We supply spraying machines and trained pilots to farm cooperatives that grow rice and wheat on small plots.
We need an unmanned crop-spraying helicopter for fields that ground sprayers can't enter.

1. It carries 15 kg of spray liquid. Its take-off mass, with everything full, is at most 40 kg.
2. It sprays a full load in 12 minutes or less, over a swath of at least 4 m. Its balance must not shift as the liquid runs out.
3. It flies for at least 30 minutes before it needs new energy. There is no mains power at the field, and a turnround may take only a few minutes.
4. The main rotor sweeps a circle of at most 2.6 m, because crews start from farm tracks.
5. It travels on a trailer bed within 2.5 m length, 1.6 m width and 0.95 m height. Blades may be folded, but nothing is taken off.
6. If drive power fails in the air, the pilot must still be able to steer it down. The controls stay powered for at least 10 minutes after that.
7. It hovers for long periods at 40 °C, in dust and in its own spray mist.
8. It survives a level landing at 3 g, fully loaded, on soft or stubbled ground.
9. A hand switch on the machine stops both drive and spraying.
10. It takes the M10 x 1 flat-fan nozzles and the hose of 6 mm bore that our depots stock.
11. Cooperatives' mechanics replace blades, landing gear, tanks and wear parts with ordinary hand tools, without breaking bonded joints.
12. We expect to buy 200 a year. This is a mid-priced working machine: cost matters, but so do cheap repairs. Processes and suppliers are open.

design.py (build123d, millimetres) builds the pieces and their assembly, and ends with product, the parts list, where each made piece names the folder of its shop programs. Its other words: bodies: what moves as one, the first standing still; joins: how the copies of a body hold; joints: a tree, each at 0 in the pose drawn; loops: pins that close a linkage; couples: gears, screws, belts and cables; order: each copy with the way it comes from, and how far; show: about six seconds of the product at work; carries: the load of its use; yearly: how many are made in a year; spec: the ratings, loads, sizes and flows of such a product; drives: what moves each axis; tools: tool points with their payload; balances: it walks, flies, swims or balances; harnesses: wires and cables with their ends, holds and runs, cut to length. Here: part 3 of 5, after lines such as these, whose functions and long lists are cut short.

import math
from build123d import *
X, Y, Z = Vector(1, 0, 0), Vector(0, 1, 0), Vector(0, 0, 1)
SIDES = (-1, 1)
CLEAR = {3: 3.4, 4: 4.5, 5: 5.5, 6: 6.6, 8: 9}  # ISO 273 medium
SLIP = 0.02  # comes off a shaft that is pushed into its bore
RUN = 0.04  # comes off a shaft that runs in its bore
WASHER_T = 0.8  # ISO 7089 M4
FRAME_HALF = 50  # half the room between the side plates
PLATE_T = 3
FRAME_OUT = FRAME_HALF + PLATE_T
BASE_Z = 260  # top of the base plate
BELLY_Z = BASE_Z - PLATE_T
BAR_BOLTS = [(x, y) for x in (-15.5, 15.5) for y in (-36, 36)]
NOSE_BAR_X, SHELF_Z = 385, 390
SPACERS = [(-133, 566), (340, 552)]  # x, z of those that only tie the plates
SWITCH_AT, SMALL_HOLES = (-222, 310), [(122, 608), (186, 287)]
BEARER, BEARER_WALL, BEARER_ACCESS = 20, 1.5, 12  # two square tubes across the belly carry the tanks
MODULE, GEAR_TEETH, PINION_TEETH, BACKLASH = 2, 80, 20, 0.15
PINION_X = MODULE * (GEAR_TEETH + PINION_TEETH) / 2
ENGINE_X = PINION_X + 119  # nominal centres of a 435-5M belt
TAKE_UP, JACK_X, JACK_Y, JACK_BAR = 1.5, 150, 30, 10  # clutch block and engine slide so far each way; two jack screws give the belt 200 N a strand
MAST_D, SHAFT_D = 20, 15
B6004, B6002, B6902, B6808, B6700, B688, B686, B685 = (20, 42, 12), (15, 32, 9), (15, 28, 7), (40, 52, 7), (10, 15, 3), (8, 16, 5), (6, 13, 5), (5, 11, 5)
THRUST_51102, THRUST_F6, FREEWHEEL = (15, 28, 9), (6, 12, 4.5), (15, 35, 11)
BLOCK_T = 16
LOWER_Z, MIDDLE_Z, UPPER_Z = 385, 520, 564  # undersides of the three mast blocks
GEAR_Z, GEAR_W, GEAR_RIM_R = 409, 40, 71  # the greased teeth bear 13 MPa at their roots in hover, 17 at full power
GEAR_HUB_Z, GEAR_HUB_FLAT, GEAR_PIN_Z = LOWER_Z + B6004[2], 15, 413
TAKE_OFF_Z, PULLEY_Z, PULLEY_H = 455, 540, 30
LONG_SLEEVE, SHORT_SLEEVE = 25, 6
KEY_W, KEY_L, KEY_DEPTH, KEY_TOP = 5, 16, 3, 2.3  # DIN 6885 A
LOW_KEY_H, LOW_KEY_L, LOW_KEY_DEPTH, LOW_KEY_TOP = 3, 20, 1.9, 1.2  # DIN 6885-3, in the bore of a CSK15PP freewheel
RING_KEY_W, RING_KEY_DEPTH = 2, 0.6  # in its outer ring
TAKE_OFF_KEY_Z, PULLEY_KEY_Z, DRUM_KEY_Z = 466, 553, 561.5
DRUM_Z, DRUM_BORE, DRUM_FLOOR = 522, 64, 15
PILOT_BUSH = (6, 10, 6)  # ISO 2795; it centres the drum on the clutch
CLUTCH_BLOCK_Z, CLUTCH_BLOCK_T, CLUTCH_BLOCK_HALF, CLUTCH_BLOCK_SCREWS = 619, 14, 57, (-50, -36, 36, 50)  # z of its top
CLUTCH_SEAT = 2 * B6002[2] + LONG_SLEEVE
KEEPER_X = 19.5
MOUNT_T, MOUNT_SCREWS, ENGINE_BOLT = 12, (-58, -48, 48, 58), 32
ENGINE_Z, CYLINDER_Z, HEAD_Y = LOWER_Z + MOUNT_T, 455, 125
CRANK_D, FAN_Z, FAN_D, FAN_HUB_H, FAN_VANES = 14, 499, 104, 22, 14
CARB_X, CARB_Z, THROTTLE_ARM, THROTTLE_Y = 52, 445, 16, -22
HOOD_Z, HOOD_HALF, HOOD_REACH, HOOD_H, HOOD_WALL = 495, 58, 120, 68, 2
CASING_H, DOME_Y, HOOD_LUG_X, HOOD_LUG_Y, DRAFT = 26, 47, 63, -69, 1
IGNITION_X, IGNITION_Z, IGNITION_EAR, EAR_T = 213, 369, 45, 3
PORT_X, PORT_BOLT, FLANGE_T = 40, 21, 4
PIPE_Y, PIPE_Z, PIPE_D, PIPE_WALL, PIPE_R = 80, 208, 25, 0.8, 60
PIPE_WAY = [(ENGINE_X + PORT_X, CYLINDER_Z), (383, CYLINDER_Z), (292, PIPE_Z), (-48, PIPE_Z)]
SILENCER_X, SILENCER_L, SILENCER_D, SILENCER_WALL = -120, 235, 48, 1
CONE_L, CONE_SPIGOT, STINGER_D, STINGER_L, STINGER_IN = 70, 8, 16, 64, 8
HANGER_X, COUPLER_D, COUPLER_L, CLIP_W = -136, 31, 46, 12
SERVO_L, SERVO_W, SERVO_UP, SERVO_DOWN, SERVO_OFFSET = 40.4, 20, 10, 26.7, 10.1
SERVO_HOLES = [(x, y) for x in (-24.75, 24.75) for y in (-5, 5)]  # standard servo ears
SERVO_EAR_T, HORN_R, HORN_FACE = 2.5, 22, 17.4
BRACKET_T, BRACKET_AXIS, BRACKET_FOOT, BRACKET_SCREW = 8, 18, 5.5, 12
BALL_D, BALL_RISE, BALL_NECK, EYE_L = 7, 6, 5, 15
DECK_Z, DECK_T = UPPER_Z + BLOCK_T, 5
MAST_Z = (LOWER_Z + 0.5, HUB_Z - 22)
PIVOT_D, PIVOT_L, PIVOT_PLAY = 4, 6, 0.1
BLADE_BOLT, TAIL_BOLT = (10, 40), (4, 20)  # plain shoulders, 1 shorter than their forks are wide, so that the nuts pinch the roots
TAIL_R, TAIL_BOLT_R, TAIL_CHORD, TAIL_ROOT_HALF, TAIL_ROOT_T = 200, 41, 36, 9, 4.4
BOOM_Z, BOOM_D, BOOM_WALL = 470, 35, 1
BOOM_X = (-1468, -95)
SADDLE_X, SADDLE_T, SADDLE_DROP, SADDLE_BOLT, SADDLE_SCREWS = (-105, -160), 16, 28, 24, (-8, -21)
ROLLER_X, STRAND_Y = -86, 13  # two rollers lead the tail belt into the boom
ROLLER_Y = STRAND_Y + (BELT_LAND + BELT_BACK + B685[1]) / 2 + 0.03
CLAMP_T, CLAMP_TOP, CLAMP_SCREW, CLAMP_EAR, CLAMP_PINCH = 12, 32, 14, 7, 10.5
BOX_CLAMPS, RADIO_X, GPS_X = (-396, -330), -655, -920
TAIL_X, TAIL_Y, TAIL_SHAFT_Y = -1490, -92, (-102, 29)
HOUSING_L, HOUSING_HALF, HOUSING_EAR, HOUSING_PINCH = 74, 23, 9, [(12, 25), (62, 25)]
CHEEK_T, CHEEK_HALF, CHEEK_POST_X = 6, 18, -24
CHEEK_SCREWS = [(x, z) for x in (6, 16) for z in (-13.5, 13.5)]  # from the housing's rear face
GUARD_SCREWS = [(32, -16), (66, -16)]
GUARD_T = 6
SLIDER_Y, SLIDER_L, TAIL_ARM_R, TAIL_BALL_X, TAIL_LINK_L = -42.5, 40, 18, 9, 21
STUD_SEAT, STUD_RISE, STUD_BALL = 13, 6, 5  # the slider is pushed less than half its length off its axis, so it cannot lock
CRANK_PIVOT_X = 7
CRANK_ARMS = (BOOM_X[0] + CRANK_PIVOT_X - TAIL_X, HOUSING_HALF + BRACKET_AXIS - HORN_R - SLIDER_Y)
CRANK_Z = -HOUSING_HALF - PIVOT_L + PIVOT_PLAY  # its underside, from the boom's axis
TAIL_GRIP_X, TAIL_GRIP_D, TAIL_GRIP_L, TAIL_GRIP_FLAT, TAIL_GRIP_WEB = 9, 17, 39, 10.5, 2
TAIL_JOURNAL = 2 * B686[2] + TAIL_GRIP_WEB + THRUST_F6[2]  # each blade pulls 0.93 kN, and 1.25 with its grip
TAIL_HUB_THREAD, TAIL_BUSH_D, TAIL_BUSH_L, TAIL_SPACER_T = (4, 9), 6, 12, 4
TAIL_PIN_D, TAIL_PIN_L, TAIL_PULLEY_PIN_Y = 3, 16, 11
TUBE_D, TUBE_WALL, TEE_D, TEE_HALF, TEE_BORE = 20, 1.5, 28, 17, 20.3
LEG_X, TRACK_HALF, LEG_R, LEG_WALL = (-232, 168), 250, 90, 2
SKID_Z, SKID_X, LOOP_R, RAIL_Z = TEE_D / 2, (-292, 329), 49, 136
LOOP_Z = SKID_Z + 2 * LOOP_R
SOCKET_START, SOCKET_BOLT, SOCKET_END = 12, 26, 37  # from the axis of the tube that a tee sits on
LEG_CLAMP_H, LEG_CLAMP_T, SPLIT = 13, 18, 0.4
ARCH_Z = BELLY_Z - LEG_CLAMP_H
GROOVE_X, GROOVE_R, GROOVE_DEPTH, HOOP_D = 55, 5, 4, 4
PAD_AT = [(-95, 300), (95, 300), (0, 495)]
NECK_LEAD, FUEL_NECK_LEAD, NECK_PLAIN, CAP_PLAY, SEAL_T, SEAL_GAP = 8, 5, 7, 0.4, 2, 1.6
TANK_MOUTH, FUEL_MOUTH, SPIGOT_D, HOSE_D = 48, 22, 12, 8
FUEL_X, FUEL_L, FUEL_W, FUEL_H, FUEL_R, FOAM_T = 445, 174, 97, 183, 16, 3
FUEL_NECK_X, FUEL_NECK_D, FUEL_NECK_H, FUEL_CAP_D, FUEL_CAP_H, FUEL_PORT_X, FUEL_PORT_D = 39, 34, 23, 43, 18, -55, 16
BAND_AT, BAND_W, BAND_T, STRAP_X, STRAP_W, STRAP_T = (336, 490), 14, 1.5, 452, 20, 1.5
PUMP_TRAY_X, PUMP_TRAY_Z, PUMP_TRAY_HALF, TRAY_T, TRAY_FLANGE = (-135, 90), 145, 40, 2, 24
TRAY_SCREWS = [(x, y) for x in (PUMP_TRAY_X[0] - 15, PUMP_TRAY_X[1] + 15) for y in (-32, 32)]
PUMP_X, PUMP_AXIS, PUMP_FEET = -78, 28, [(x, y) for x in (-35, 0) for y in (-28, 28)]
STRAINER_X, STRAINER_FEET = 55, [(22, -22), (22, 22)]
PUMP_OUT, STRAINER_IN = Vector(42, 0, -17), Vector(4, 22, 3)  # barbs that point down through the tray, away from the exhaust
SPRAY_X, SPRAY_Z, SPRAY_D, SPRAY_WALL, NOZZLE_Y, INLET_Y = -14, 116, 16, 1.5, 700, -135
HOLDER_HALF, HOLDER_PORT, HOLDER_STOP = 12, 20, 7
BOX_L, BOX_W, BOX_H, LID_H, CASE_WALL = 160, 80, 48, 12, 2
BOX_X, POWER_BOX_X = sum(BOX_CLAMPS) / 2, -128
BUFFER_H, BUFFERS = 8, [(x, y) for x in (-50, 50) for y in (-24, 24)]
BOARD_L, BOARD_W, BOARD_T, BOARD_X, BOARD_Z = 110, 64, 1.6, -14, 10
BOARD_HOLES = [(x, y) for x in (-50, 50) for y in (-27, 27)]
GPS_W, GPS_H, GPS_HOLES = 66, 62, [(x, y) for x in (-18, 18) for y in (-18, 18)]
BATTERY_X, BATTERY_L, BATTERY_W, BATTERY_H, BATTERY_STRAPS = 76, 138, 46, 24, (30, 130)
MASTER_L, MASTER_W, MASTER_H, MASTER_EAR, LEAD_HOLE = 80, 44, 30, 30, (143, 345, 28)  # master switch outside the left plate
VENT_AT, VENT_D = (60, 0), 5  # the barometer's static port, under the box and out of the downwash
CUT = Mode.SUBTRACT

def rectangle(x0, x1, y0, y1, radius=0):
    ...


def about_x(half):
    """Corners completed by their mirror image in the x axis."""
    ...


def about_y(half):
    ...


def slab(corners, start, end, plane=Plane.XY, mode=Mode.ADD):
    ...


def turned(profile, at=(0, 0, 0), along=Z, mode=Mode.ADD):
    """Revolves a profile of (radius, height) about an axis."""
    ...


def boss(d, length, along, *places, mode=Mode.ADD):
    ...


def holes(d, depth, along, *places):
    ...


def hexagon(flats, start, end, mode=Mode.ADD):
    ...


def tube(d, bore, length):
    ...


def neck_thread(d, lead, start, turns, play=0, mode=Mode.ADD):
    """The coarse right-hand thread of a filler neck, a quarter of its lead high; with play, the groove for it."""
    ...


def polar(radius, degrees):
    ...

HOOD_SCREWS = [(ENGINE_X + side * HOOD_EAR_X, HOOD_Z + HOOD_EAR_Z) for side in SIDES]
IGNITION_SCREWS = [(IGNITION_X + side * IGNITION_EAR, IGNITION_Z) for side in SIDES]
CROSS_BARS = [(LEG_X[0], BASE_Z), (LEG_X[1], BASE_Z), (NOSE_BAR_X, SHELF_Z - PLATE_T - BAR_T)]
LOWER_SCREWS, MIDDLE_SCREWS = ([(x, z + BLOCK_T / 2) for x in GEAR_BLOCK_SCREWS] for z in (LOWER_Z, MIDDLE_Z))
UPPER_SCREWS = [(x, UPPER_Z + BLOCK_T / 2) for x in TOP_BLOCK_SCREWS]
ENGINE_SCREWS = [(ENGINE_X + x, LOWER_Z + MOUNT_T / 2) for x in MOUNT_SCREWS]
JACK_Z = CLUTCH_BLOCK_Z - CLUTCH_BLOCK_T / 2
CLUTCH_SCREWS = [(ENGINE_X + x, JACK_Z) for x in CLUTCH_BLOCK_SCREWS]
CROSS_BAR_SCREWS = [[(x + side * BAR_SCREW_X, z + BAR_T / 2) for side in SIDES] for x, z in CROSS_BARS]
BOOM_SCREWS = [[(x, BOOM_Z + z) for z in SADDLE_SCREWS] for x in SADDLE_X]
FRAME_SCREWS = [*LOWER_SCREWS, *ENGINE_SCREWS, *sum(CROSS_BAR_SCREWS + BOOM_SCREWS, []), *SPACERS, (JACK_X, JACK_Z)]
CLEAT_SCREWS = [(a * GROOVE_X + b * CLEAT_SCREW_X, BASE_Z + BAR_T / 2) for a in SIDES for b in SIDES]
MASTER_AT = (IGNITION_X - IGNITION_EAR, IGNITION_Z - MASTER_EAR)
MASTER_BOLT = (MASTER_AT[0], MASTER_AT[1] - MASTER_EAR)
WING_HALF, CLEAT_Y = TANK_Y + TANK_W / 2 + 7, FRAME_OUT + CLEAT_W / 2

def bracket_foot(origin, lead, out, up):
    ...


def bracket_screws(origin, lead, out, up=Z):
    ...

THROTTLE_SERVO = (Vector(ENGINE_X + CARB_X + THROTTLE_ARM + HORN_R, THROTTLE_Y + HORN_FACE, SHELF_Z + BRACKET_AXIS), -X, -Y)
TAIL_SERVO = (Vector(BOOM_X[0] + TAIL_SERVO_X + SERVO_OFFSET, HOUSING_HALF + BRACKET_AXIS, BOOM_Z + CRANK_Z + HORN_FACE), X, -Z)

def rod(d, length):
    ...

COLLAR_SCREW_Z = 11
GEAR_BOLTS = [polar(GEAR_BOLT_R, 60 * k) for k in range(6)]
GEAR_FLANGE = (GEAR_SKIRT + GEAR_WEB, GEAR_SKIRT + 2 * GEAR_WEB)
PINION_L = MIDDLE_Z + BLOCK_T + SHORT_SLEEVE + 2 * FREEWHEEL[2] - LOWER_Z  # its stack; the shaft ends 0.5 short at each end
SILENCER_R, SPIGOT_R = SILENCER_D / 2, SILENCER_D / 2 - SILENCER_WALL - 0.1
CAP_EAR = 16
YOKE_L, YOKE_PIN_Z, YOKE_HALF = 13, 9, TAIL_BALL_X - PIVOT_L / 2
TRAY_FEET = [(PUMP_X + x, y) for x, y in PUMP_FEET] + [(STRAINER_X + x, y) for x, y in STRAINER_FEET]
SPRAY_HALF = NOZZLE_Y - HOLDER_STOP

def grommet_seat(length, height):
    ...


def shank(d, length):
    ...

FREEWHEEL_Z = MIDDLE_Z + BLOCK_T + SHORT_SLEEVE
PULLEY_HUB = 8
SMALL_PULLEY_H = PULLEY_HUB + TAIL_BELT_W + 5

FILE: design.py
CYLINDER_UP, CARB_UP = CYLINDER_Z - ENGINE_Z, CARB_Z - ENGINE_Z
PLUG_BOOT, FUEL_INLET, STARTER_LEAD, SENSOR_LEAD = Vector(-30, HEAD_Y + 22, CYLINDER_UP), Vector(CARB_X + 20, 30, CARB_UP + 8), Vector(-26, 0, -66), Vector(-36, 0, 18)


def make_engine():
    """Its origin is on the crankshaft, in the face that it stands on."""
    with BuildPart() as engine:
        slab(rectangle(-41, 41, -41, 41, 8), 0, 10)
        turned([(0, -78), (26, -78, 4), (26, 0), (36, 0), (36, 86, 10), (20, 86), (20, FAN_Z - ENGINE_Z - 2), (0, FAN_Z - ENGINE_Z - 2)])  # starter, crankcase, nose
        for side in SIDES:
            plane = Plane((0, 0, CYLINDER_UP), x_dir=X, z_dir=Y * side)
            slab(rectangle(-27, 27, -27, 27, 14), 20, HEAD_Y - 8, plane)
            for y in range(60, 112, 7):
                slab(rectangle(-36, 36, -37, 37, 12), y, y + 2, plane)
            slab(rectangle(-33, 33, -37, 37, 11), HEAD_Y - 11, HEAD_Y, plane)
            boss(10, 5, Y * side, *[(a * 18, side * HEAD_Y, CYLINDER_UP + b * 26) for a in SIDES for b in SIDES])
            boss(20, 32, Y * side, (0, side * HEAD_Y, CYLINDER_UP))  # spark plug in its screened cap
            boss(11, -PLUG_BOOT.X, -X, (0, side * PLUG_BOOT.Y, CYLINDER_UP))
            slab(rectangle(side * PIPE_Y - 15, side * PIPE_Y + 15, CYLINDER_UP - 28, CYLINDER_UP + 28, 8), 15, PORT_X, Plane.YZ)
            holes(PIPE_D - 2 * PIPE_WALL, 20, -X, (PORT_X, side * PIPE_Y, CYLINDER_UP))
            holes(5, 12, -X, *[(PORT_X, side * PIPE_Y, CYLINDER_UP + b * PORT_BOLT) for b in SIDES])
        slab(rectangle(-17, 17, CARB_UP - 16, CARB_UP + 16, 3), 25, CARB_X + 26, Plane.YZ)  # carburettor
        turned([(0, 0), (21, 0, 3), (21, 36, 6), (0, 36)], (CARB_X + 26, 0, CARB_UP), X)  # air filter
        boss(8, FUEL_INLET.Y + 4, Y, (CARB_X + 8, 0, FUEL_INLET.Z))
        boss(5, 12, -X, FUEL_INLET)
        holes(5, 26, Y, (CARB_X, -17, CARB_UP))
        holes(20, 90, -Z, (0, 0, FAN_Z - ENGINE_Z))
        holes(6, 10, Z, *[(a * ENGINE_BOLT, b * ENGINE_BOLT) for a in SIDES for b in SIDES])
    return engine.part


CLUTCH_H = 14


def make_crankshaft():
    """Its origin is the shoulder under the fan."""
    with BuildPart() as crank:
        r = (CRANK_D - SLIP) / 2
        turned([(0, -89.9), (10 - RUN / 2, -89.9), (10 - RUN / 2, 0), (r, 0), (r, FAN_HUB_H - 1), (6, FAN_HUB_H - 1), (6, FAN_HUB_H + CLUTCH_H - 1), (0, FAN_HUB_H + CLUTCH_H - 1)])
        slab(rectangle(0, CRANK_D / 2 + 2, -KEY_W / 2, KEY_W / 2), 3, 3 + KEY_L)
    return crank.part


def make_throttle_lever():
    with BuildPart() as lever:
        slab(about_x([(-5, 5, 4.5), (THROTTLE_ARM + 4, 3.5, 3)]), -4, 0)
        boss(5 - RUN, 30.9, -Z, (0, 0))
        holes(3, 4, -Z, (THROTTLE_ARM, 0))
    return lever.part


def make_clutch():
    """Three sprung shoes on a driver, drawn engaged; its pilot runs in the drum's bush."""
    with BuildPart() as clutch:
        with BuildSketch(Plane.XY.offset(2)):
            Circle(DRUM_BORE / 2)
            Circle(19, mode=CUT)
            with PolarLocations(26, 3):
                Rectangle(20, 7, mode=CUT)
            with PolarLocations(12, 3, start_angle=60):
                Rectangle(24, 9)
        extrude(amount=CLUTCH_H - 2)
        boss(22, CLUTCH_H + 1.5, Z, (0, 0))
        rod(PILOT_BUSH[0] - RUN, CLUTCH_H + 1.5 + PILOT_BUSH[2])
        for azimuth in (0, 120, 240):
            across = Vector(polar(1, azimuth + 90))
            boss(6, 12, across, Vector(*polar(24, azimuth), 8) - across * 6)
        holes(12, CLUTCH_H - 0.5, Z, (0, 0))
    return clutch.part


def make_ignition():
    with BuildPart() as box:
        slab(rectangle(-IGNITION_EAR - 6, IGNITION_EAR + 6, -7, 7, 6), 0, EAR_T)
        slab(rectangle(-35, 35, -22, 22, 3), 0, 22)
        for y in range(-16, 17, 8):
            slab(rectangle(-31, 31, y - 1.5, y + 1.5), 20, 22, mode=CUT)
        holes(CLEAR[4], EAR_T, Z, *[(side * IGNITION_EAR, 0) for side in SIDES])
    return box.part


def make_master_switch():
    """Two toggle breakers under rubber boots and a capped charging socket; its leads come out of its back"""
    with BuildPart() as box:
        slab(rectangle(-7, 7, -MASTER_EAR - 6, MASTER_EAR + 6, 6), 0, EAR_T)
        slab(rectangle(-MASTER_L / 2, MASTER_L / 2, -MASTER_W / 2, MASTER_W / 2, 4), 0, MASTER_H)
        for x in (-8, 10):
            turned([(0, 0), (7.5, 0), (7.5, 5), (3, 9), (3, 20, 2), (0, 20)], (x, 0, MASTER_H))
        turned([(0, 0), (8, 0), (8, 7, 2), (0, 7)], (29, 0, MASTER_H))
        holes(CLEAR[4], EAR_T, Z, *[(0, side * MASTER_EAR) for side in SIDES])
    return box.part


def make_coupler():
    return tube(COUPLER_D, PIPE_D, COUPLER_L)


def make_exhaust_clip():
    with BuildPart() as clip:
        boss(COUPLER_D + 2.4, CLIP_W, Z, (0, 0, 0))
        for side in SIDES:
            slab(rectangle(side * 5, side * 6.2, 0, COUPLER_D / 2 + 7), 2, CLIP_W - 2)
        for d, length in ((4, 18), (5.5, 3)):
            boss(d, length, X, (-9, COUPLER_D / 2 + 4, CLIP_W / 2))
        holes(COUPLER_D, CLIP_W, Z, (0, 0, 0))
    return clip.part


def make_servo():
    with BuildPart() as case:
        slab(rectangle(-SERVO_OFFSET - SERVO_L / 2, SERVO_L / 2 - SERVO_OFFSET, -SERVO_W / 2, SERVO_W / 2, 1), -SERVO_DOWN, SERVO_UP)
        slab(rectangle(-SERVO_OFFSET - 27.5, 27.5 - SERVO_OFFSET, -SERVO_W / 2, SERVO_W / 2, 1.6), 0, SERVO_EAR_T)
        boss(13, 1.6, Z, (0, 0, SERVO_UP))
        boss(10, 1.6, Z, (-8, 0, SERVO_UP))
        holes(6, 12, -Z, (0, 0, SERVO_UP + 1.6))
        holes(4.4, SERVO_EAR_T, Z, *[(x - SERVO_OFFSET, y) for x, y in SERVO_HOLES])
    return case.part


def make_servo_horn():
    with BuildPart() as horn:
        turned([(0, -0.3), (3 - RUN / 2, -0.3), (3 - RUN / 2, 12), (4.5, 12), (4.5, HORN_FACE), (2.7, HORN_FACE), (2.7, HORN_FACE + 1.5), (0, HORN_FACE + 1.5)])
        slab(about_x([(-5.5, 5.5, 4.5), (HORN_R + 4, 3.5, 3)]), HORN_FACE - 4, HORN_FACE)
        holes(3, 4, -Z, (HORN_R, 0, HORN_FACE))
    return horn.part


def make_ball_link():
    with BuildPart() as link:
        Cylinder(5, 3)
        turned([(0, 3), (1.4, 3), (1.4, 4), (3, 7), (3, EYE_L), (0, EYE_L)], along=X)
        Sphere(BALL_D / 2 + 0.03, mode=CUT)
        holes(3, 8.6, -X, (EYE_L, 0, 0))
    return link.part


def make_link_ball():
    with BuildPart() as ball:
        Sphere(BALL_D / 2)
        turned([(0, -BALL_RISE), (3, -BALL_RISE), (3, 0.6 - BALL_RISE), (2.1, -3.6), (2.1, BALL_NECK), (0, BALL_NECK)])
        Cylinder(1.55, 4 * BALL_RISE, mode=CUT)
    return ball.part

def make_ball_stud():
    with BuildPart() as stud:
        turned(shank(3, 5) + [(1.3, STUD_RISE), (0, STUD_RISE)])
        hexagon(5.5, 0, 2.5)
        with Locations((0, 0, STUD_RISE)):
            Sphere((STUD_BALL - RUN) / 2)
    return stud.part


def barb(at, along, length=20, d=HOSE_D):
    turned([(0, -3), (d / 2, -3), (d / 2, length - 3), (d / 2 - 0.7, length), (0, length)], at, along)


PUMP_IN, PUMP_LEAD = Vector(82, 0, PUMP_AXIS), Vector(8, 0, PUMP_AXIS + 21)


def make_pump():
    with BuildPart() as pump:
        slab(rectangle(-42, 7, -34, 34, 6), 0, 4)
        slab(rectangle(-38, 3, -12, 12), 0, 14)
        turned([(0, -50), (21, -50, 4), (21, 19), (0, 19)], (0, 0, PUMP_AXIS), X)
        slab(rectangle(-29, 29, 3, 2 * PUMP_AXIS - 3, 14), 18, 62, Plane.YZ)
        barb(PUMP_IN - X * 20, X)
        barb(PUMP_OUT + Z * 20, -Z)
        holes(4.5, 42, -X, PUMP_IN)
        holes(4.4, PUMP_AXIS - PUMP_OUT.Z, Z, PUMP_OUT)
        holes(CLEAR[4], 4, Z, *PUMP_FEET)
    return pump.part


STRAINER_OUT = Vector(-26, 0, PUMP_AXIS)


def make_strainer():
    with BuildPart() as strainer:
        slab(rectangle(16, 28, -28, 28, 5), 0, 4)
        slab(rectangle(17, 27, -8, 8), 0, PUMP_AXIS)
        turned([(0, -8), (15, -8, 3), (15, 12), (16.5, 12), (16.5, 30, 3), (0, 30)], (0, 0, PUMP_AXIS), X)
        barb(STRAINER_OUT + X * 20, -X)
        x, y, z = STRAINER_IN
        boss(11, 2 * y + 10, Y, (x, -y - 5, PUMP_AXIS))
        for side in SIDES:
            barb((x, side * y, z + 20), -Z)
            holes(4.4, PUMP_AXIS - z, Z, (x, side * y, z))
        holes(5, 2 * y + 6, Y, (x, -y - 3, PUMP_AXIS))
        holes(4.4, 30, X, STRAINER_OUT)
        holes(CLEAR[4], 4, Z, *STRAINER_FEET)
    return strainer.part


BARB_RISE, BARB_L = 11, 25


def make_hose_barb():
    """An elbow; its barb lies along x."""
    with BuildPart() as fitting:
        turned(shank(10, 8) + [(6, 0), (6, BARB_RISE + 6, 1.5), (0, BARB_RISE + 6)])
        hexagon(14, 0, 5)
        barb((5, 0, BARB_RISE), X, BARB_L - 5)
        holes(5, BARB_RISE + 11, Z, (0, 0, -8))
        holes(4, BARB_L, X, (0, 0, BARB_RISE))
    return fitting.part


def make_nozzle():
    with BuildPart() as nozzle:
        turned(shank(10, 8) + [(6, 0), (6, 7), (10, 7, 1), (10, 17, 2), (4.5, 17), (4.5, 22, 2), (0, 22)])
        hexagon(15, 0, 5)
        holes(5, 27, Z, (0, 0, -8))
        holes(1.2, 22, Z, (0, 0))
        slab(rectangle(-0.7, 0.7, -5, 5), 20.5, 22, mode=CUT)
    return nozzle.part


def make_cap(d, high, neck, lead, vent=0):
    turns = math.ceil((high - NECK_PLAIN) / lead)
    with BuildPart() as cap:
        turned([(neck / 2 + CAP_PLAY, 3 - high), (d / 2, 3 - high), (d / 2, 3, 2.5), (vent / 2, 3), (vent / 2, 0), (neck / 2 + CAP_PLAY, 0)])
        neck_thread(neck, lead, (0, 0, 0.95 * CAP_PLAY - SEAL_GAP - NECK_PLAIN - turns * lead), turns, CAP_PLAY, CUT)  # the seal holds it up against the lower flank
        holes(4, high - 4, Z, *[(*polar(d / 2 + 0.8, 15 * k + 7.5), 3 - high) for k in range(24)])
    return cap.part


def make_skid_plug():
    # Its soft ribs are drawn as a plain shank
    bore = TUBE_D / 2 - TUBE_WALL
    with BuildPart() as plug:
        turned([(0, 0), (bore - 2, 0), (bore - 2, -12), (bore - 1, -12), (bore, -10), (bore, 0), (TUBE_D / 2, 0), (TUBE_D / 2, 3, 2), (0, 3)])
    return plug.part


FUEL_FEED, FUEL_VENT = Vector(-15, 4, 8), Vector(3, -3, 16)


def make_fuel_fitting():
    """Rubber plug with the vent, the feed and its pick-up with a felt filter."""
    with BuildPart() as fitting:
        turned([(0, -8), (FUEL_PORT_D / 2 - 0.5, -8), (FUEL_PORT_D / 2 + 0.9, -5), (FUEL_PORT_D / 2 + 0.9, 0), (11, 0), (11, 4, 1), (0, 4)])
        turned([(0, 8 - FUEL_H), (6, 8 - FUEL_H), (6, 30 - FUEL_H), (2.5, 32 - FUEL_H), (2.5, 0), (0, 0)])
        boss(6, 12, Z, (-3, FUEL_FEED.Y, 0))
        boss(5, 12, X, FUEL_FEED)
        boss(5, FUEL_VENT.Z, -Z, FUEL_VENT)
    return fitting.part


def make_strap(half, high, top_radius, over=(), buckle=0):
    """Webbing drawn tight round a section that stands on z = 0, and over the corners (y, z) of what stands proud of it."""
    outside = [(half + STRAP_T, -STRAP_T, STRAP_T), *[(y + STRAP_T, z) for y, z in over], (half + STRAP_T, high + STRAP_T, top_radius + STRAP_T)]
    with BuildPart() as strap:
        slab(about_y(outside), -STRAP_W / 2, STRAP_W / 2, Plane.YZ)
        if buckle:
            slab(rectangle(-STRAP_W / 2 - 3, STRAP_W / 2 + 3, buckle - 16, buckle + 16, 3), half + 1, half + 6, Plane.XZ)
            for side in SIDES:
                slab(rectangle(-STRAP_W / 2, STRAP_W / 2, buckle + side * 3, buckle + side * 12), half + 4, half + 6, Plane.XZ, CUT)
        slab(about_y([(half, 0), *over, (half, high, top_radius)]), -STRAP_W / 2, STRAP_W / 2, Plane.YZ, CUT)
    return strap.part


def make_battery():
    with BuildPart() as battery:
        slab(rectangle(-BATTERY_W / 2, BATTERY_W / 2, 0, BATTERY_H, 3), -BATTERY_L / 2, BATTERY_L / 2, Plane.YZ)
    return battery.part


def make_buffer():
    with BuildPart() as buffer:
        boss(10, BUFFER_H, Z, (0, 0))
        boss(3, BUFFER_H + 15, Z, (0, 0, -8))
    return buffer.part


def make_grommet(hole, bore):
    with BuildPart() as grommet:
        turned(about_x([(bore / 2, 3, 1), (hole / 2 + 2, 3, 1), (hole / 2 + 2, CASE_WALL / 2), (hole / 2, CASE_WALL / 2)]))
    return grommet.part


def make_vent_plug():
    """The box's underside is z = 0; the membrane lies under the cap."""
    r = VENT_D / 2
    with BuildPart() as plug:
        turned([(0, -4), (5, -4, 1), (5, 0), (r, 0), (r, CASE_WALL), (r + 0.4, CASE_WALL), (r - 0.2, CASE_WALL + 2), (r - 0.8, CASE_WALL + 2), (r - 0.8, -3), (0, -3)])
        holes(1.5, 10, X, (-5, 0, -2))
    return plug.part


def make_gnss_module():
    with BuildPart() as module:
        slab(rectangle(-22, 22, -22, 22, 3), 0, BOARD_T)
        slab(rectangle(-14, 11, -12.5, 12.5, 2), 0, 7)
        slab(rectangle(13.5, 18.5, -6, 6), 0, 6)
        holes(3.2, BOARD_T, Z, *GPS_HOLES)
    return module.part


RADIO_L, RADIO_H = 84, 24


def make_radio():
    with BuildPart() as radio:
        slab(rectangle(-RADIO_L / 2, RADIO_L / 2, -20, 20, 4), 0, RADIO_H)
        for x in range(-30, 31, 15):
            slab(rectangle(x - 2, x + 2, -20, 20), RADIO_H - 3, RADIO_H, mode=CUT)
        turned([(0, -3), (4.5, -3), (4.5, 12), (3, 14), (3, 40, 2), (0, 40)], (RADIO_L / 2, -10, 16), Vector(4, 0, -1))  # stub aerial
    return radio.part


def make_switch():
    """The panel's face is z = 0."""
    with BuildPart() as switch:
        slab(rectangle(-14, 14, -7.5, 7.5, 1), -PLATE_T - 18, -PLATE_T)
        turned([(0, -PLATE_T), (6, -PLATE_T), (6, 8), (2, 9), (3, 24, 2), (0, 24)])
        for side in SIDES:
            slab(rectangle(side * 9 - 0.4, side * 9 + 0.4, -2.4, 2.4), -PLATE_T - 25, -PLATE_T - 17)
    return switch.part


def make_panel_nut():
    with BuildPart() as nut:
        hexagon(15, 0, 2.5)
        holes(12, 2.5, Z, (0, 0))
    return nut.part


# ---------------------------------------------------------------- where each copy lies, and how it gets there

PLACES, BODIES, JOINS, JOINTS, LOOPS, DRIVES, ORDER = {}, {"frame": []}, [], [], [], [], []


def at(point, z=Z, x=None):
    return Location(Plane(Vector(point), z_dir=z, x_dir=x or (X if abs(z.X) < 1e-9 else z.cross(Y).normalized())))


def copy(name, place, body="frame"):
    PLACES.setdefault(name, []).append(place)
    BODIES.setdefault(body, []).append(f"{name}-{len(PLACES[name])}")
    return BODIES[body][-1]


def put(steps, way, travel, *labels):
    steps.append({"put": list(labels), "from": tuple(way), "travel": travel} if steps else {"put": list(labels)})
    return labels


def fit(steps, name, place, way=Z, travel=60, body="frame", join=()):
    """Puts one copy; join is (how, the copies that it is joined to)."""
    (label,) = put(steps, way, travel, copy(name, place, body))
    JOINS.extend([label, other, join[0]] for other in join[1:])
    return label


def by_way(steps, *moves):
    """The last step comes in by several straight moves, given from its place outward."""
    steps[-1] = {"put": steps[-1]["put"], "path": [tuple(move) for move in moves]}


def fasten(steps, name, out, points, body="frame", travel=60):
    """Screws, nuts or washers that bear on these points and come from out. Every screw in tapped metal takes thread locker."""
    return put(steps, out, travel, *[copy(name, at(point, out), body) for point in points])


def mount(steps, name, inner, way, travel):
    steps.append({"group": name, "steps": inner})
    put(steps, way, travel, "@" + name)


def bearing(steps, size, floor, out, housing, inner_body, outer_body="frame"):
    """Bonds a bearing onto the floor of its seat with retaining compound, and gives its inner ring."""
    inner, outer = put(steps, out, 60, copy(f"Bearing {size} inner", at(floor, out), inner_body), copy(f"Bearing {size} outer", at(floor, out), outer_body))
    JOINS.append([outer, housing, "glue"])
    return inner


def thrust_bearing(steps, name, high, floor, out, housing_body, shaft_body):
    put(steps, out, 80, copy(f"{name} housing washer", at(floor, out), housing_body), copy(f"{name} cage", at(floor + out * 0.3 * high, out), housing_body),
        copy(f"{name} shaft washer", at(floor + out * 0.7 * high, out), shaft_body))


def end_screw(steps, d, face, out, body):
    fasten(steps, f"Thick washer M{d}", out, [face], body, 80)
    fasten(steps, {6: "Cap screw M6x16", 8: "Cap screw M8x20"}[d], out, [Vector(face) + out * d / 2], body, 80)


def bolt(steps, screw, nut, out, grip, heads, body="frame"):
    labels = fasten(steps, screw, out, heads, body)
    fasten(steps, nut, -out, [Vector(head) - out * grip for head in heads], body, 15)
    return labels


def joint(name, kind, on, point, axis, limits=None, **more):
    JOINTS.append({"name": name, "type": kind, "on": on, "moves": name, "at": tuple(Vector(point)), "axis": tuple(axis), **({"range": limits} if limits else {}), **more})


def link_end(steps, link, centre, axis, body, toward):
    put(steps, -toward, 20, copy("Ball link", at(centre, (axis - toward * axis.dot(toward)).normalized(), toward), link), copy("Link ball", at(centre, axis), body))


def ball_link(steps, name, rod, first, second, way=None):
    """A threaded rod with a ball link at each end; an end is (centre, axis away from its seat, body)."""
    inner, along = [], (second[0] - first[0]).normalized()  # the nylon links grip the rod's thread, so it needs no nuts
    fit(inner, f"Link rod M3x{rod}", at((first[0] + second[0] + along * rod) / 2, along), body=name)
    link_end(inner, name, *first, along)
    link_end(inner, name, *second, -along)
    mount(steps, name, inner, way or (first[1] + second[1]).normalized(), 60)
    for centre, axis, body in (first, second):
        fasten(steps, "Cap screw M3x16", axis, [centre + axis * BALL_NECK], body, 20)
    joint(name, "ball", first[2], first[0], first[1], {"tilt": [-20, 20], "lean": [-20, 20], "turn": [-60, 60]})
    LOOPS.append({"between": [name, second[2]], "type": "ball", "at": tuple(second[0]), "axis": tuple(second[1])})


def servo(steps, name, frame, horn, limits, up=Z, nuts=False):
    """A servo on its bracket; gives the end for the link on its horn."""
    origin, lead, out = frame
    fit(steps, "Servo bracket", at(bracket_foot(*frame, up), lead.cross(up), lead), up)
    heads = [point + up * BRACKET_FOOT for point in bracket_screws(*frame, up)]
    if nuts:
        bolt(steps, "Button screw M4x16", "Lock nut M4", up, BRACKET_FOOT + PLATE_T, heads)
    else:
        fasten(steps, "Button screw M4x10", up, heads)
    case = fit(steps, "Servo", at(origin, out, lead), up)
    fasten(steps, "Button screw M4x10", out, [origin + lead * (x - SERVO_OFFSET) + up * y + out * SERVO_EAR_T for x, y in SERVO_HOLES], travel=14)
    joint(name, "hinge", "frame", origin, out, limits)
    DRIVES.append({"joint": name, "by": [case, fit(steps, "Servo horn", at(origin, out, horn), out, 14, name)], "rated": 1.1, "peak": 3.2, "speed": 460})
    return origin + horn * HORN_R + out * (HORN_FACE + BALL_RISE), out, name


CLOCKED = Vector(polar(1, 180 / PINION_TEETH))  # where the pinion shaft's keys point


def on_pinion(z):
    return at((PINION_X, 0, z), Z, CLOCKED)


def pinion_key(radius, z):
    return at(Vector(PINION_X, 0, z) + CLOCKED * radius, CLOCKED, Z)


def gearbox():
    """The lower block with both shafts. They stay open at the top until the tail belt is on, and slide into all their bearings."""
    steps = []
    joint("rotor", "hinge", "frame", (0, 0, MIDDLE_Z), -Z)
    joint("pinion", "hinge", "frame", (PINION_X, 0, MIDDLE_Z), Z)
    lower = fit(steps, "Gear block", at((0, 0, LOWER_Z + BLOCK_T), -Z))
    bearing(steps, 6004, (0, 0, GEAR_HUB_Z), -Z, lower, "rotor")
    bearing(steps, 6002, (PINION_X, 0, LOWER_Z + B6002[2]), -Z, lower, "pinion")
    fit(steps, "Pinion shaft", on_pinion(LOWER_Z), body="pinion")
    end_screw(steps, 6, (PINION_X, 0, LOWER_Z), -Z, "pinion")
    wheel, flange = [], GEAR_Z + GEAR_FLANGE[1]
    fit(wheel, "Gear hub", at((0, 0, GEAR_HUB_Z)), body="rotor")
    fit(wheel, "Mast", at((0, 0, MAST_Z[0])), travel=80, body="rotor")
    bolt(wheel, "Cap screw M6x40", "Lock nut M6", X, 2 * GEAR_HUB_FLAT, [(GEAR_HUB_FLAT, 0, GEAR_PIN_Z)], "rotor")
    fit(wheel, "Main gear", at((0, 0, GEAR_Z)), travel=360, body="rotor")
    fasten(wheel, "Washer M4", Z, [(x, y, flange) for x, y in GEAR_BOLTS], "rotor")
    fasten(wheel, "Cap screw M4x16", Z, [(x, y, flange + WASHER_T) for x, y in GEAR_BOLTS], "rotor")
    mount(steps, "mast and gear", wheel, Z, 200)
    end_screw(steps, 8, (0, 0, LOWER_Z), -Z, "rotor")  # carries the lift
    fit(steps, "Key", pinion_key(SHAFT_D / 2 - KEY_DEPTH, TAKE_OFF_KEY_Z), CLOCKED, body="pinion")
    fit(steps, "Take-off pulley", on_pinion(TAKE_OFF_Z), travel=320, body="pinion")
    for k in range(2):
        fit(steps, "Long sleeve", on_pinion(TAKE_OFF_Z + SMALL_PULLEY_H + k * LONG_SLEEVE), travel=320, body="pinion")
    return steps


def freewheel_pulley():
    """Its sprags lock while the engine drives, and let the pinion overrun in autorotation."""
    steps = []
    wheel = fit(steps, "Driven pulley", on_pinion(PULLEY_Z), body="freewheel")
    for k in range(2):
        place = on_pinion(FREEWHEEL_Z + k * FREEWHEEL[2])
        inner, outer = put(steps, Z, 60, copy("Freewheel inner", place, "pinion"), copy("Freewheel outer", place, "freewheel"))
        JOINS.append([outer, wheel, "press"])
    fit(steps, "Ring key", pinion_key(FREEWHEEL[1] / 2 - RING_KEY_DEPTH, PULLEY_KEY_Z), body="freewheel", join=("glue", wheel))  # retaining compound
    fit(steps, "Circlip", on_pinion(FREEWHEEL_Z + 2 * FREEWHEEL[2]), body="freewheel", join=("snap", wheel))
    joint("freewheel", "hinge", "pinion", (PINION_X, 0, FREEWHEEL_Z), Z, holds_by=[outer, inner])
    return steps


def engine():
    steps = []
    fit(steps, "Engine mount", at((ENGINE_X, 0, LOWER_Z)))
    unit = put(steps, Z, 120, copy("Engine", at((ENGINE_X, 0, ENGINE_Z))), copy("Crankshaft", at((ENGINE_X, 0, FAN_Z)), "crank"),
               copy("Throttle lever", at((ENGINE_X + CARB_X, THROTTLE_Y, CARB_Z), -Y), "throttle"))
    feet = [Vector(ENGINE_X + a * ENGINE_BOLT, b * ENGINE_BOLT, LOWER_Z) for a in SIDES for b in SIDES]
    fasten(steps, "Thick washer M6", -Z, feet)
    fasten(steps, "Cap screw M6x25", -Z, [foot - Z * 3 for foot in feet])
    fit(steps, "Fan", at((ENGINE_X, 0, FAN_Z)), body="crank")
    fit(steps, "Clutch", at((ENGINE_X, 0, FAN_Z + FAN_HUB_H)), body="crank")
    joint("crank", "hinge", "frame", (ENGINE_X, 0, FAN_Z), Z)
    joint("throttle", "hinge", "frame", (ENGINE_X + CARB_X, THROTTLE_Y, CARB_Z), -Y, [-35, 35])
    DRIVES.append({"joint": "rotor", "by": list(unit[:2]), "rated": 48, "peak": 54, "speed": 7320})  # 8 N m at 7,800 rpm through 6.4 : 1
    return steps


def clutch_drum():
    steps, axis = [], lambda z: at((ENGINE_X, 0, z))
    drum = fit(steps, "Clutch drum", axis(DRUM_Z), body="drum")
    fit(steps, "Pilot bush", axis(DRUM_Z + DRUM_FLOOR), -Z, body="drum", join=("press", drum))
    fit(steps, "Key", at((ENGINE_X + SHAFT_D / 2 - KEY_DEPTH, 0, DRUM_KEY_Z), X, Z), X, body="drum")
    fit(steps, "Clutch pulley", axis(PULLEY_Z), travel=100, body="drum")
    fit(steps, "Short sleeve", axis(PULLEY_Z + PULLEY_H), body="drum")
    joint("drum", "hinge", "frame", (ENGINE_X, 0, CLUTCH_BLOCK_Z), Z)
    return steps


def clutch_block():
    steps, floor = [], Vector(ENGINE_X, 0, CLUTCH_BLOCK_Z - CLUTCH_SEAT)
    block = fit(steps, "Clutch block", at((ENGINE_X, 0, CLUTCH_BLOCK_Z)))
    bearing(steps, 6002, floor, Z, block, "drum")
    fit(steps, "Long sleeve", at(floor + Z * B6002[2]), body="drum")
    bearing(steps, 6002, (ENGINE_X, 0, CLUTCH_BLOCK_Z - B6002[2]), Z, block, "drum")
    keepers = [Vector(ENGINE_X + side * KEEPER_X, 0, CLUTCH_BLOCK_Z) for side in SIDES]
    fasten(steps, "Washer M4", Z, keepers)
    fasten(steps, "Button screw M4x10", Z, [keeper + Z * WASHER_T for keeper in keepers])
    return steps


def on_plate(side, points, under=0):
    return [(x, side * (FRAME_OUT + under), z) for x, z in points]


def plate_screws(steps, side, points, under=0):
    """Screws through a side plate, and through what lies so thick on it."""
    fasten(steps, "Cap screw M4x16" if under > WASHER_T else "Cap screw M4x12", Y * side, on_plate(side, points, under))


def frame_spacer(steps, point, way=-Y):
    fit(steps, "Frame spacer", at((point[0], -FRAME_HALF, point[1]), Y), way, 260)


def side_plate(side):
    steps, out = [], Y * side
    fit(steps, "Side plate", at((0, FRAME_OUT if side > 0 else -FRAME_HALF, 0), -Y))
    fasten(steps, "Tank pad", out, on_plate(side, PAD_AT))
    put(steps, out, 60, *[copy("Bearer cleat", at((s * GROOVE_X, side * FRAME_OUT, BASE_Z), Z, X * side)) for s in SIDES])
    fasten(steps, "Button screw M4x12", -out, on_plate(side, PAD_AT + CLEAT_SCREWS, -PLATE_T))
    if side < 0:
        panel = at((SWITCH_AT[0], -FRAME_OUT, SWITCH_AT[1]), -Y, Z)
        fit(steps, "Stop switch", panel, Y)
        fit(steps, "Switch nut", panel, -Y)
    else:
        fit(steps, "Master switch", at(*on_plate(1, [MASTER_AT]), Y), Y)
        bolt(steps, "Cap screw M4x12", "Lock nut M4", Y, EAR_T + PLATE_T, on_plate(1, [MASTER_BOLT], EAR_T))
    return steps


def hood(side):
    steps, place = [], at((ENGINE_X, 0, HOOD_Z), Z, X * -side)
    fit(steps, "Hood floor", place)
    fit(steps, "Cooling hood", place)
    bolt(steps, "Cap screw M3x10", "Lock nut M3", Z, 2 * HOOD_WALL, [(ENGINE_X + s * HOOD_LUG_X, -side * HOOD_LUG_Y, HOOD_Z + 2 * HOOD_WALL) for s in SIDES])
    return steps


def frame(steps):
    """Each member is screwed to the left plate as it is set down."""
    steps.extend(side_plate(1))
    mount(steps, "gearbox", gearbox(), -Y, 200)
    plate_screws(steps, 1, LOWER_SCREWS)
    mount(steps, "engine", engine(), -Y, 300)
    plate_screws(steps, 1, ENGINE_SCREWS)
    for (x, z), screws in zip(CROSS_BARS, CROSS_BAR_SCREWS):
        fit(steps, "Cross bar", at((x, 0, z)), -Y, 260)
        plate_screws(steps, 1, screws)
    for x, screws in zip(SADDLE_X, BOOM_SCREWS):
        fit(steps, "Boom saddle", at((x, 0, BOOM_Z)), -Y, 260)
        plate_screws(steps, 1, screws)
    fit(steps, "Jack bar", at((JACK_X, 0, JACK_Z)), -Y, 260)
    plate_screws(steps, 1, [(JACK_X, JACK_Z)])
    mount(steps, "left hood", hood(1), Y, 200)
    for points, under in ((HOOD_SCREWS, HOOD_WALL), (IGNITION_SCREWS[:1], EAR_T), (IGNITION_SCREWS[1:] + SPACERS, 0)):
        for point in points:
            frame_spacer(steps, point)
            plate_screws(steps, 1, [point], under)
    shelf = []
    fit(shelf, "Nose shelf", at((NOSE_BAR_X, 0, SHELF_Z - PLATE_T)))
    horn = servo(shelf, "throttle servo", THROTTLE_SERVO, -X, [-24, 24], nuts=True)
    mount(steps, "nose shelf", shelf, -Y, 260)
    fasten(steps, "Button screw M5x12", Z, [(NOSE_BAR_X + x, y, SHELF_Z) for x, y in BAR_BOLTS])
    ball_link(steps, "throttle link", 20, horn, (Vector(ENGINE_X + CARB_X + THROTTLE_ARM, THROTTLE_Y - BALL_RISE, CARB_Z), -Y, "throttle"))
    mount(steps, "right plate", side_plate(-1), -Y, 200)
    plate_screws(steps, -1, FRAME_SCREWS)
    mount(steps, "right hood", hood(-1), -Y, 200)
    plate_screws(steps, -1, HOOD_SCREWS, HOOD_WALL)
    fit(steps, "Ignition", at((IGNITION_X, -FRAME_OUT, IGNITION_Z), -Y), -Y, 120)
    plate_screws(steps, -1, IGNITION_SCREWS, EAR_T)


def upper_drive(steps):
    """Closes both shaft lines over the tail belt. Each block is lined up by the mast before it is screwed."""
    middle, top = [], []
    block = fit(middle, "Gear block", at((0, 0, MIDDLE_Z)))
    bearing(middle, 6004, (0, 0, MIDDLE_Z + BLOCK_T - B6004[2]), Z, block, "rotor")
    bearing(middle, 6002, (PINION_X, 0, MIDDLE_Z + BLOCK_T - B6002[2]), Z, block, "pinion")
    mount(steps, "middle block", middle, Z, 260)
    for side in SIDES:
        plate_screws(steps, side, MIDDLE_SCREWS)
    fit(steps, "Short sleeve", on_pinion(MIDDLE_Z + BLOCK_T), travel=240, body="pinion")
    fit(steps, "Low key", pinion_key(SHAFT_D / 2 - LOW_KEY_DEPTH, PULLEY_KEY_Z), body="pinion")
    by_way(steps, CLOCKED * 12, Z * 240)
    mount(steps, "freewheel pulley", freewheel_pulley(), Z, 240)
    end_screw(steps, 6, (PINION_X, 0, LOWER_Z + PINION_L), Z, "pinion")
    bearing(top, 6004, (0, 0, DECK_Z - B6004[2]), Z, fit(top, "Top block", at((0, 0, UPPER_Z))), "rotor")
    mount(steps, "top block", top, Z, 220)
    for side in SIDES:
        plate_screws(steps, side, UPPER_SCREWS)
    fit(steps, "Mast collar", at((0, 0, DECK_Z)), travel=200, body="rotor")
    for side in SIDES:
        fasten(steps, "Set screw M5x6", X * side, [(side * (MAST_D / 2 + 6 - RUN / 2), 0, DECK_Z + COLLAR_SCREW_Z)], "rotor")
    mount(steps, "drum", clutch_drum(), Z, 260)
    # The endless belt is dropped over the open end of the drum's shaft, and slid down onto the large pulley
    steps.append({"put": [copy("Main belt", at((PINION_X, 0, PULLEY_Z + PULLEY_H / 2)))], "in_place": "threaded"})
    mount(steps, "clutch block", clutch_block(), Z, 200)
    for side in SIDES:
        fasten(steps, "Washer M4", Y * side, on_plate(side, CLUTCH_SCREWS))
        plate_screws(steps, side, CLUTCH_SCREWS, WASHER_T)
    # The belt is jacked tight while these screws and the engine's bolts are slack; the pilot takes the engine along
    fasten(steps, "Jam nut M4", -X, [(JACK_X - JACK_BAR / 2, side * JACK_Y, JACK_Z) for side in SIDES])
    fasten(steps, "Cap screw M4x25", -X, [(ENGINE_X - CLUTCH_BLOCK_HALF - 25, side * JACK_Y, JACK_Z) for side in SIDES])
    end_screw(steps, 6, (ENGINE_X, 0, CLUTCH_BLOCK_Z), Z, "drum")  # keeps the drum up, clear of the clutch


def electronics_box(board, origin):
    """An open box on its four rubber buffers; origin is the middle of its underside."""
    steps, studs = [], [origin + Vector(x, y) for x, y in BUFFERS]
    box = fit(steps, "Electronics box", at(origin))
    fit(steps, "Grommet", at(origin + grommet_seat(BOX_L, BOX_H), X), X, join=("snap", box))
    fit(steps, "Vent plug", at(origin + Vector(VENT_AT)), -Z, join=("snap", box))
    put(steps, -Z, 30, *[copy("Rubber buffer", at(stud - Z * BUFFER_H)) for stud in studs])
    fasten(steps, "Lock nut M3", Z, [stud + Z * CASE_WALL for stud in studs])
    fit(steps, board, at(origin + Vector(BOARD_X, 0, BOARD_Z)))
    fasten(steps, "Tapping screw", Z, [origin + Vector(BOARD_X + x, y, BOARD_Z + BOARD_T) for x, y in BOARD_HOLES])
    return steps


POWER_BOX, FLIGHT_BOX = Vector(POWER_BOX_X, 0, BASE_Z + BUFFER_H), Vector(BOX_X, 0, BOOM_Z + CLAMP_TOP + TRAY_T + BUFFER_H)
GPS_CASE = Vector(GPS_X, 0, BOOM_Z + CLAMP_TOP)
RADIO = Vector(RADIO_X, 0, BOOM_Z + CLAMP_TOP + TRAY_T + FOAM_T)


def strap(steps, name, point, *held):
    label = copy(name, at(point))
    steps.append({"put": [label], "in_place": "tied"})
    JOINS.extend([label, other, "tie"] for other in held)


def belly():
    steps, tray = [], []
    plate = fit(steps, "Base plate", at((0, 0, BELLY_Z)))
    JOINS.extend([nut, plate, "press"] for nut in fasten(steps, "Clinch nut", Z, [(x, y, BASE_Z) for x, y in TRAY_SCREWS]))
    put(steps, -Z, 30, *[copy("Silencer hanger", at((HANGER_X, side * PIPE_Y, PIPE_Z), X, Y)) for side in SIDES])
    fasten(steps, "Button screw M4x10", Z, [(HANGER_X, a * PIPE_Y + b * CLAMP_SCREW, BASE_Z) for a in SIDES for b in SIDES])
    mount(steps, "power box", electronics_box("Power board", POWER_BOX), Z, 40)
    fasten(steps, "Lock nut M3", -Z, [(POWER_BOX_X + x, y, BELLY_Z) for x, y in BUFFERS])
    battery = fit(steps, "Battery", at((BATTERY_X, 0, BASE_Z)))
    for x in BATTERY_STRAPS:
        strap(steps, "Battery strap", (x, 0, BELLY_Z), battery, plate)
    fit(tray, "Pump tray", at((0, 0, PUMP_TRAY_Z)))
    fit(tray, "Pump", at((PUMP_X, 0, PUMP_TRAY_Z)), travel=130)
    fit(tray, "Strainer", at((STRAINER_X, 0, PUMP_TRAY_Z)), travel=130)
    bolt(tray, "Cap screw M4x12", "Lock nut M4", Z, 4 + TRAY_T, [(x, y, PUMP_TRAY_Z + 4) for x, y in TRAY_FEET])
    mount(steps, "pump tray", tray, -Z, 120)
    fasten(steps, "Button screw M4x8", -Z, [(x, y, BELLY_Z - TRAY_T) for x, y in TRAY_SCREWS])
    return steps


def undercarriage():
    steps, nozzle_z = [], SPRAY_Z - HOLDER_PORT
    boom = fit(steps, "Spray tube", at((SPRAY_X, -SPRAY_HALF, SPRAY_Z), Y))
    fit(steps, "Inlet block", at((SPRAY_X, INLET_Y, SPRAY_Z), Y, Z), -Y, 620, join=("glue", boom))
    fit(steps, "Hose barb", at((SPRAY_X - HOLDER_PORT, INLET_Y, SPRAY_Z), -X, Y), -X)
    for side in SIDES:
        fit(steps, "Cross clamp", at((SPRAY_X, side * TRACK_HALF, SPRAY_Z)), Y * side, 500)
        fit(steps, "Nozzle holder", at((SPRAY_X, side * NOZZLE_Y, SPRAY_Z), Y * -side, X * side), Y * side, join=("glue", boom))
        fit(steps, "Nozzle", at((SPRAY_X, side * NOZZLE_Y, nozzle_z), -Z), -Z)
    for side in SIDES:
        y, skid = side * TRACK_HALF, []
        fit(steps, "Side rail", at((LEG_X[0] + SOCKET_START, y, RAIL_Z), X, Z), -X, 260)
        fit(steps, "Tee", at((LEG_X[0], y, RAIL_Z)), -X)
        runner = fit(skid, "Skid", at((0, y, SKID_Z)))
        for x in LEG_X[::-1]:
            fit(skid, "Tee", at((x, y, SKID_Z), X, Z), -X, x - SKID_X[0] + 40)
        fit(skid, "Front joint", at((LEG_X[1], y, RAIL_Z)), -X, 520)
        fit(skid, "Skid plug", at((SKID_X[0], y, SKID_Z), -X), -X, join=("press", runner))
        mount(steps, f"skid {side:+}", skid, X, 520)
    put(steps, Z, 160, *[copy("Leg", at((x, 0, ARCH_Z), Z, Y)) for x in LEG_X])
    bolts = [(x, z) for x in LEG_X for z in (SKID_Z, SKID_Z + SOCKET_BOLT, RAIL_Z)]
    bolts += [(LEG_X[0] + SOCKET_BOLT, RAIL_Z), (LEG_X[1] - SOCKET_BOLT, RAIL_Z), (LEG_X[1] + SOCKET_BOLT, LOOP_Z)]
    for side in SIDES:
        bolt(steps, "Cap screw M4x35", "Lock nut M4", Y * side, TEE_D + 1, [(x, side * (TRACK_HALF + TEE_D / 2 + 0.5), z) for x, z in bolts])
    fasten(steps, "Set screw M5x6", Z, [(SPRAY_X, side * TRACK_HALF, RAIL_Z + TUBE_D / 2 + 6) for side in SIDES])
    fasten(steps, "Set screw M5x6", -Z, [(SPRAY_X, side * TRACK_HALF, SPRAY_Z - SPRAY_D / 2 - 6) for side in SIDES])
    return steps


def legs_and_exhaust(steps):
    clamps = [(x, y, ARCH_Z) for x in LEG_X for bx, y in BAR_BOLTS if bx > 0]
    mount(steps, "belly", belly(), -Z, 120)
    for side in SIDES:
        fit(steps, "Tank bearer", at((side * GROOVE_X, 0, BELLY_Z - BEARER / 2)), Y, 2 * WING_HALF + 20)
        fasten(steps, "Cap screw M5x16", -Z, [(side * GROOVE_X, s * CLEAT_Y, BELLY_Z - BEARER_WALL) for s in SIDES])
    put(steps, -Z, 130, *[copy("Leg clamp", at(point, -Y)) for point in clamps])
    mount(steps, "undercarriage", undercarriage(), -Z, 140)
    put(steps, -Z, 260, *[copy("Leg clamp", at(point, Y)) for point in clamps])
    fasten(steps, "Cap screw M5x40", -Z, [(leg + x, y, ARCH_Z - LEG_CLAMP_H) for leg in LEG_X for x, y in BAR_BOLTS])
    for side in SIDES:
        header, silencer, y = [], [], side * PIPE_Y
        port, rear = Vector(ENGINE_X + PORT_X, y, CYLINDER_Z), SILENCER_X - SILENCER_L
        pipe = fit(header, "Exhaust header", at(port))
        fit(header, "Exhaust flange", at(port, X, Y), -X, 340, join=("weld", pipe))  # TIG, as are the silencer's seams
        mount(steps, f"header {side:+}", header, X, 620)
        fasten(steps, "Cap screw M5x12", X, [port + Vector(FLANGE_T, 0, b * PORT_BOLT) for b in SIDES], travel=16)
        gap = Vector(PIPE_WAY[-1][0] - 1, y, PIPE_Z)
        coupler = fit(steps, "Exhaust coupler", at(gap - X * COUPLER_L / 2, X), -X, 300, join=("clamp", pipe))
        for x in (7, -7 - CLIP_W):
            fit(steps, "Exhaust clip", at(gap + X * x, X, -Y), join=("clamp", coupler))
            by_way(steps, -X * 45, -Z * 50, Y * side * 100)
        barrel = fit(silencer, "Silencer barrel", at((SILENCER_X, y, PIPE_Z), -X), join=("clamp", f"Silencer hanger-{SIDES.index(side) + 1}"))
        JOINS.append([coupler, fit(silencer, "Inlet cone", at((SILENCER_X, y, PIPE_Z), X), X, join=("weld", barrel)), "clamp"])
        cone = fit(silencer, "Tail cone", at((rear, y, PIPE_Z), -X), -X, join=("weld", barrel))
        fit(silencer, "Tail pipe", at((rear - CONE_L + STINGER_IN, y, PIPE_Z), -X), -X, join=("weld", cone))
        mount(steps, f"silencer {side:+}", silencer, -X, 300)
        bolt(steps, "Cap screw M4x20", "Lock nut M4", Y * side, 2 * CLAMP_EAR, [(HANGER_X, y + side * CLAMP_EAR, PIPE_Z - SILENCER_R - CLAMP_PINCH)])

def tail_rotor():
    steps, centre = [], Vector(TAIL_X, TAIL_Y, BOOM_Z)
    fit(steps, "Tail hub", at(centre, X, Z), body="tail rotor")
    for k, side in enumerate((1, -1), 1):
        grip, out, body = [], X * side, f"tail pitch {k}"
        root, pin = centre + out * TAIL_GRIP_X, centre + out * TAIL_BOLT_R
        holder = fit(grip, "Tail grip", at(root, out, Z * side), body=body)
        for n in (2, 1):
            bearing(grip, 686, root + out * n * B686[2], -out, holder, "tail rotor", body)
        mount(steps, body, grip, out, 60)
        thrust_bearing(steps, "Tail thrust", THRUST_F6[2], root + out * (TAIL_JOURNAL - THRUST_F6[2]), out, body, "tail rotor")
        fasten(steps, "Washer M4", out, [root + out * TAIL_JOURNAL], "tail rotor")
        fasten(steps, "Cap screw M4x8", out, [root + out * (TAIL_JOURNAL + WASHER_T)], "tail rotor")
        bushed = []
        blade = fit(bushed, "Tail blade", at(pin, Y, out), body=f"tail lag {k}")
        fit(bushed, "Tail bush", at(pin - Y * TAIL_BUSH_L / 2, Y), Y, body=f"tail lag {k}", join=("glue", blade))
        for way in (Y, -Y):
            spacer = fit(bushed, "Tail spacer", at(pin + way * TAIL_ROOT_T / 2, way), way, body=f"tail lag {k}", join=("glue", blade))
        mount(steps, f"tail blade {k}", bushed, out, 60)
        fasten(steps, "Tail blade bolt", -Y, [pin + Y * (TAIL_BOLT[1] - TAIL_GRIP_FLAT)], body)
        fasten(steps, "Washer M3", Y, [pin + Y * TAIL_GRIP_FLAT], body)
        fasten(steps, "Lock nut M3", Y, [pin + Y * (TAIL_GRIP_FLAT + 0.5)], body)
        joint(body, "hinge", "tail rotor", root, -out, [-15, 25])
        joint(f"tail lag {k}", "hinge", body, pin, Y, [-100, 100], holds_by=[spacer, holder])
    return steps


def on_tail_shaft(y):
    return Vector(TAIL_X, y, BOOM_Z)


def tail_cheek(steps, side):
    cheek = []
    plate = fit(cheek, "Tail cheek", at(on_tail_shaft(side * (HOUSING_HALF + CHEEK_T)), Y * -side))
    inner = bearing(cheek, 688, on_tail_shaft(side * (HOUSING_HALF + B688[2])), Y * -side, plate, "tail rotor")
    mount(steps, f"cheek {side:+}", cheek, Y * side, 100)
    return inner


def cheek_screws(steps, side):
    y = side * (HOUSING_HALF + CHEEK_T)
    fasten(steps, "Cap screw M3x12", Y * side, [(BOOM_X[0] + x, y, BOOM_Z + z) for x, z in CHEEK_SCREWS] + [on_tail_shaft(y) + X * CHEEK_POST_X])


def tail_unit():
    """Open on the right, for the belt; gives also its housing and the end for the link on its servo."""
    steps, spindle, origin = [], [], Vector(BOOM_X[0], 0, BOOM_Z)
    joint("tail rotor", "hinge", "frame", on_tail_shaft(0), -Y)
    housing = fit(steps, "Tail housing", at(origin))
    axle = fit(spindle, "Tail shaft", at(on_tail_shaft(TAIL_SHAFT_Y[0]), Y, Z), body="tail rotor")
    fit(spindle, "Tail pulley", at(on_tail_shaft(TAIL_PULLEY_PIN_Y + PULLEY_HUB / 2), -Y, Z), Y, body="tail rotor")
    fit(spindle, "Grooved pin", at(on_tail_shaft(TAIL_PULLEY_PIN_Y) - Z * TAIL_PIN_L / 2), body="tail rotor", join=("press", axle))
    for y, side in ((15, 1), (7, -1), (15, -1)):
        fit(spindle, "Tail shaft spacer", at(on_tail_shaft(side * y), Y * side), Y * side, 120, "tail rotor")
    JOINS.append([tail_cheek(steps, 1), axle, "glue"])  # retaining compound; the right bearing only slides on, so the belt can be changed
    mount(steps, "tail shaft", spindle, -Y, 100)
    fit(steps, "Cheek post", at(on_tail_shaft(-HOUSING_HALF) + X * CHEEK_POST_X, Y), -X)
    cheek_screws(steps, 1)
    return steps, housing, servo(steps, "tail servo", TAIL_SERVO, -Y, [-45, 25], up=Y)


def tail_slider():
    steps, ring, yoke = [], on_tail_shaft(SLIDER_Y), on_tail_shaft(SLIDER_Y - B6700[2])
    collar = fit(steps, "Slider ring", at(ring, Y, -Z), body="slider ring")
    for floor in (yoke, ring):
        bearing(steps, 6700, floor, Y, collar, "tail slider", "slider ring")
    fit(steps, "Ball stud", at(ring - Z * STUD_SEAT, -Z), -Z, body="slider ring")
    sleeve = fit(steps, "Slider sleeve", at(yoke + Y * (2 * B6700[2] + 1), -Y), Y, body="tail slider")
    fit(steps, "Pitch yoke", at(yoke, -Y, Z), -Y, body="tail slider", join=("glue", sleeve))
    joint("tail slider", "slide", "tail rotor", ring, Y, [-4.6, 7.5])
    joint("slider ring", "hinge", "tail slider", ring, Y)
    return steps


def tail_controls(steps, horn):
    origin = Vector(BOOM_X[0], 0, BOOM_Z)
    fit(steps, "Tail guard", at(origin - Y * HOUSING_HALF, -Y), -Y, 100)
    fasten(steps, "Button screw M4x12", -Y, [origin + Vector(x, -HOUSING_HALF - GUARD_T, z) for x, z in GUARD_SCREWS])
    mount(steps, "tail slider", tail_slider(), -Y, 80)
    mount(steps, "tail rotor", tail_rotor(), -Y, 60)
    fit(steps, "Grooved pin", at(on_tail_shaft(TAIL_Y) - Z * TAIL_PIN_L / 2), body="tail rotor", join=("press", "Tail shaft-1"))
    pivot = origin + Vector(CRANK_PIVOT_X, SLIDER_Y, CRANK_Z)
    fit(steps, "Bell crank", at(pivot), -Z, 30, "bell crank")
    fasten(steps, "Shoulder screw", -Z, [(pivot.X, pivot.Y, BOOM_Z - HOUSING_HALF)])
    joint("bell crank", "hinge", "frame", pivot, -Z, [-9, 15])
    LOOPS.append({"between": ["bell crank", "slider ring"], "type": "slot", "at": tuple(on_tail_shaft(SLIDER_Y) - Z * (STUD_SEAT + STUD_RISE)), "along": tuple(Z), "axis": tuple(Y)})
    for k, side in enumerate((1, -1), 1):
        link, body, out, arm = [], f"tail link {k}", X * side, Vector(TAIL_BALL_X, 0, TAIL_ARM_R) * side
        pin, ball = on_tail_shaft(SLIDER_Y - B6700[2] - YOKE_PIN_Z) + arm, on_tail_shaft(TAIL_Y) + arm
        fit(link, "Tail link", at(pin, out, -Y), body=body)
        fit(link, "Link rod M3x16", at(pin - Y * (TAIL_LINK_L - 7.5), Y), -Y, body=body)
        link_end(link, body, ball, -out, f"tail pitch {k}", Y)
        mount(steps, body, link, Z * side, 60)
        fasten(steps, "Shoulder screw", out, [pin - out * PIVOT_L / 2], "tail slider", 20)
        fasten(steps, "Cap screw M3x16", -out, [ball - out * BALL_NECK], f"tail pitch {k}", 20)
        joint(body, "hinge", "tail slider", pin, out, [-3, 3])
        LOOPS.append({"between": [body, f"tail pitch {k}"], "type": "ball", "at": tuple(ball), "axis": tuple(-out)})
    ball_link(steps, "tail rod", 45, horn, (pivot + Vector(0, CRANK_ARMS[1], -BALL_RISE), -Z, "bell crank"))


def belt_rollers():
    steps, wide = [], B685[2]
    fit(steps, "Roller plate", at((SADDLE_X[0], 0, BOOM_Z + CAP_EAR)))
    for name, side in zip(("right", "left"), SIDES):
        centre = Vector(ROLLER_X, side * ROLLER_Y, BOOM_Z)
        fit(steps, "Roller spacer", at(centre + Z * wide), -Z)
        for body, floor in ((f"upper {name} roller", centre), (f"lower {name} roller", centre - Z * wide)):
            put(steps, -Z, 30, copy("Bearing 685 inner", at(floor)), copy("Bearing 685 outer", at(floor), body))
            joint(body, "hinge", "frame", floor, Z)
        fit(steps, "Roller shim", at(centre - Z * (wide + 1)), -Z)
        bolt(steps, "Cap screw M5x35", "Lock nut M5", -Z, 1 + wide + CAP_EAR + TRAY_T, [centre - Z * (wide + 1)])
    return steps
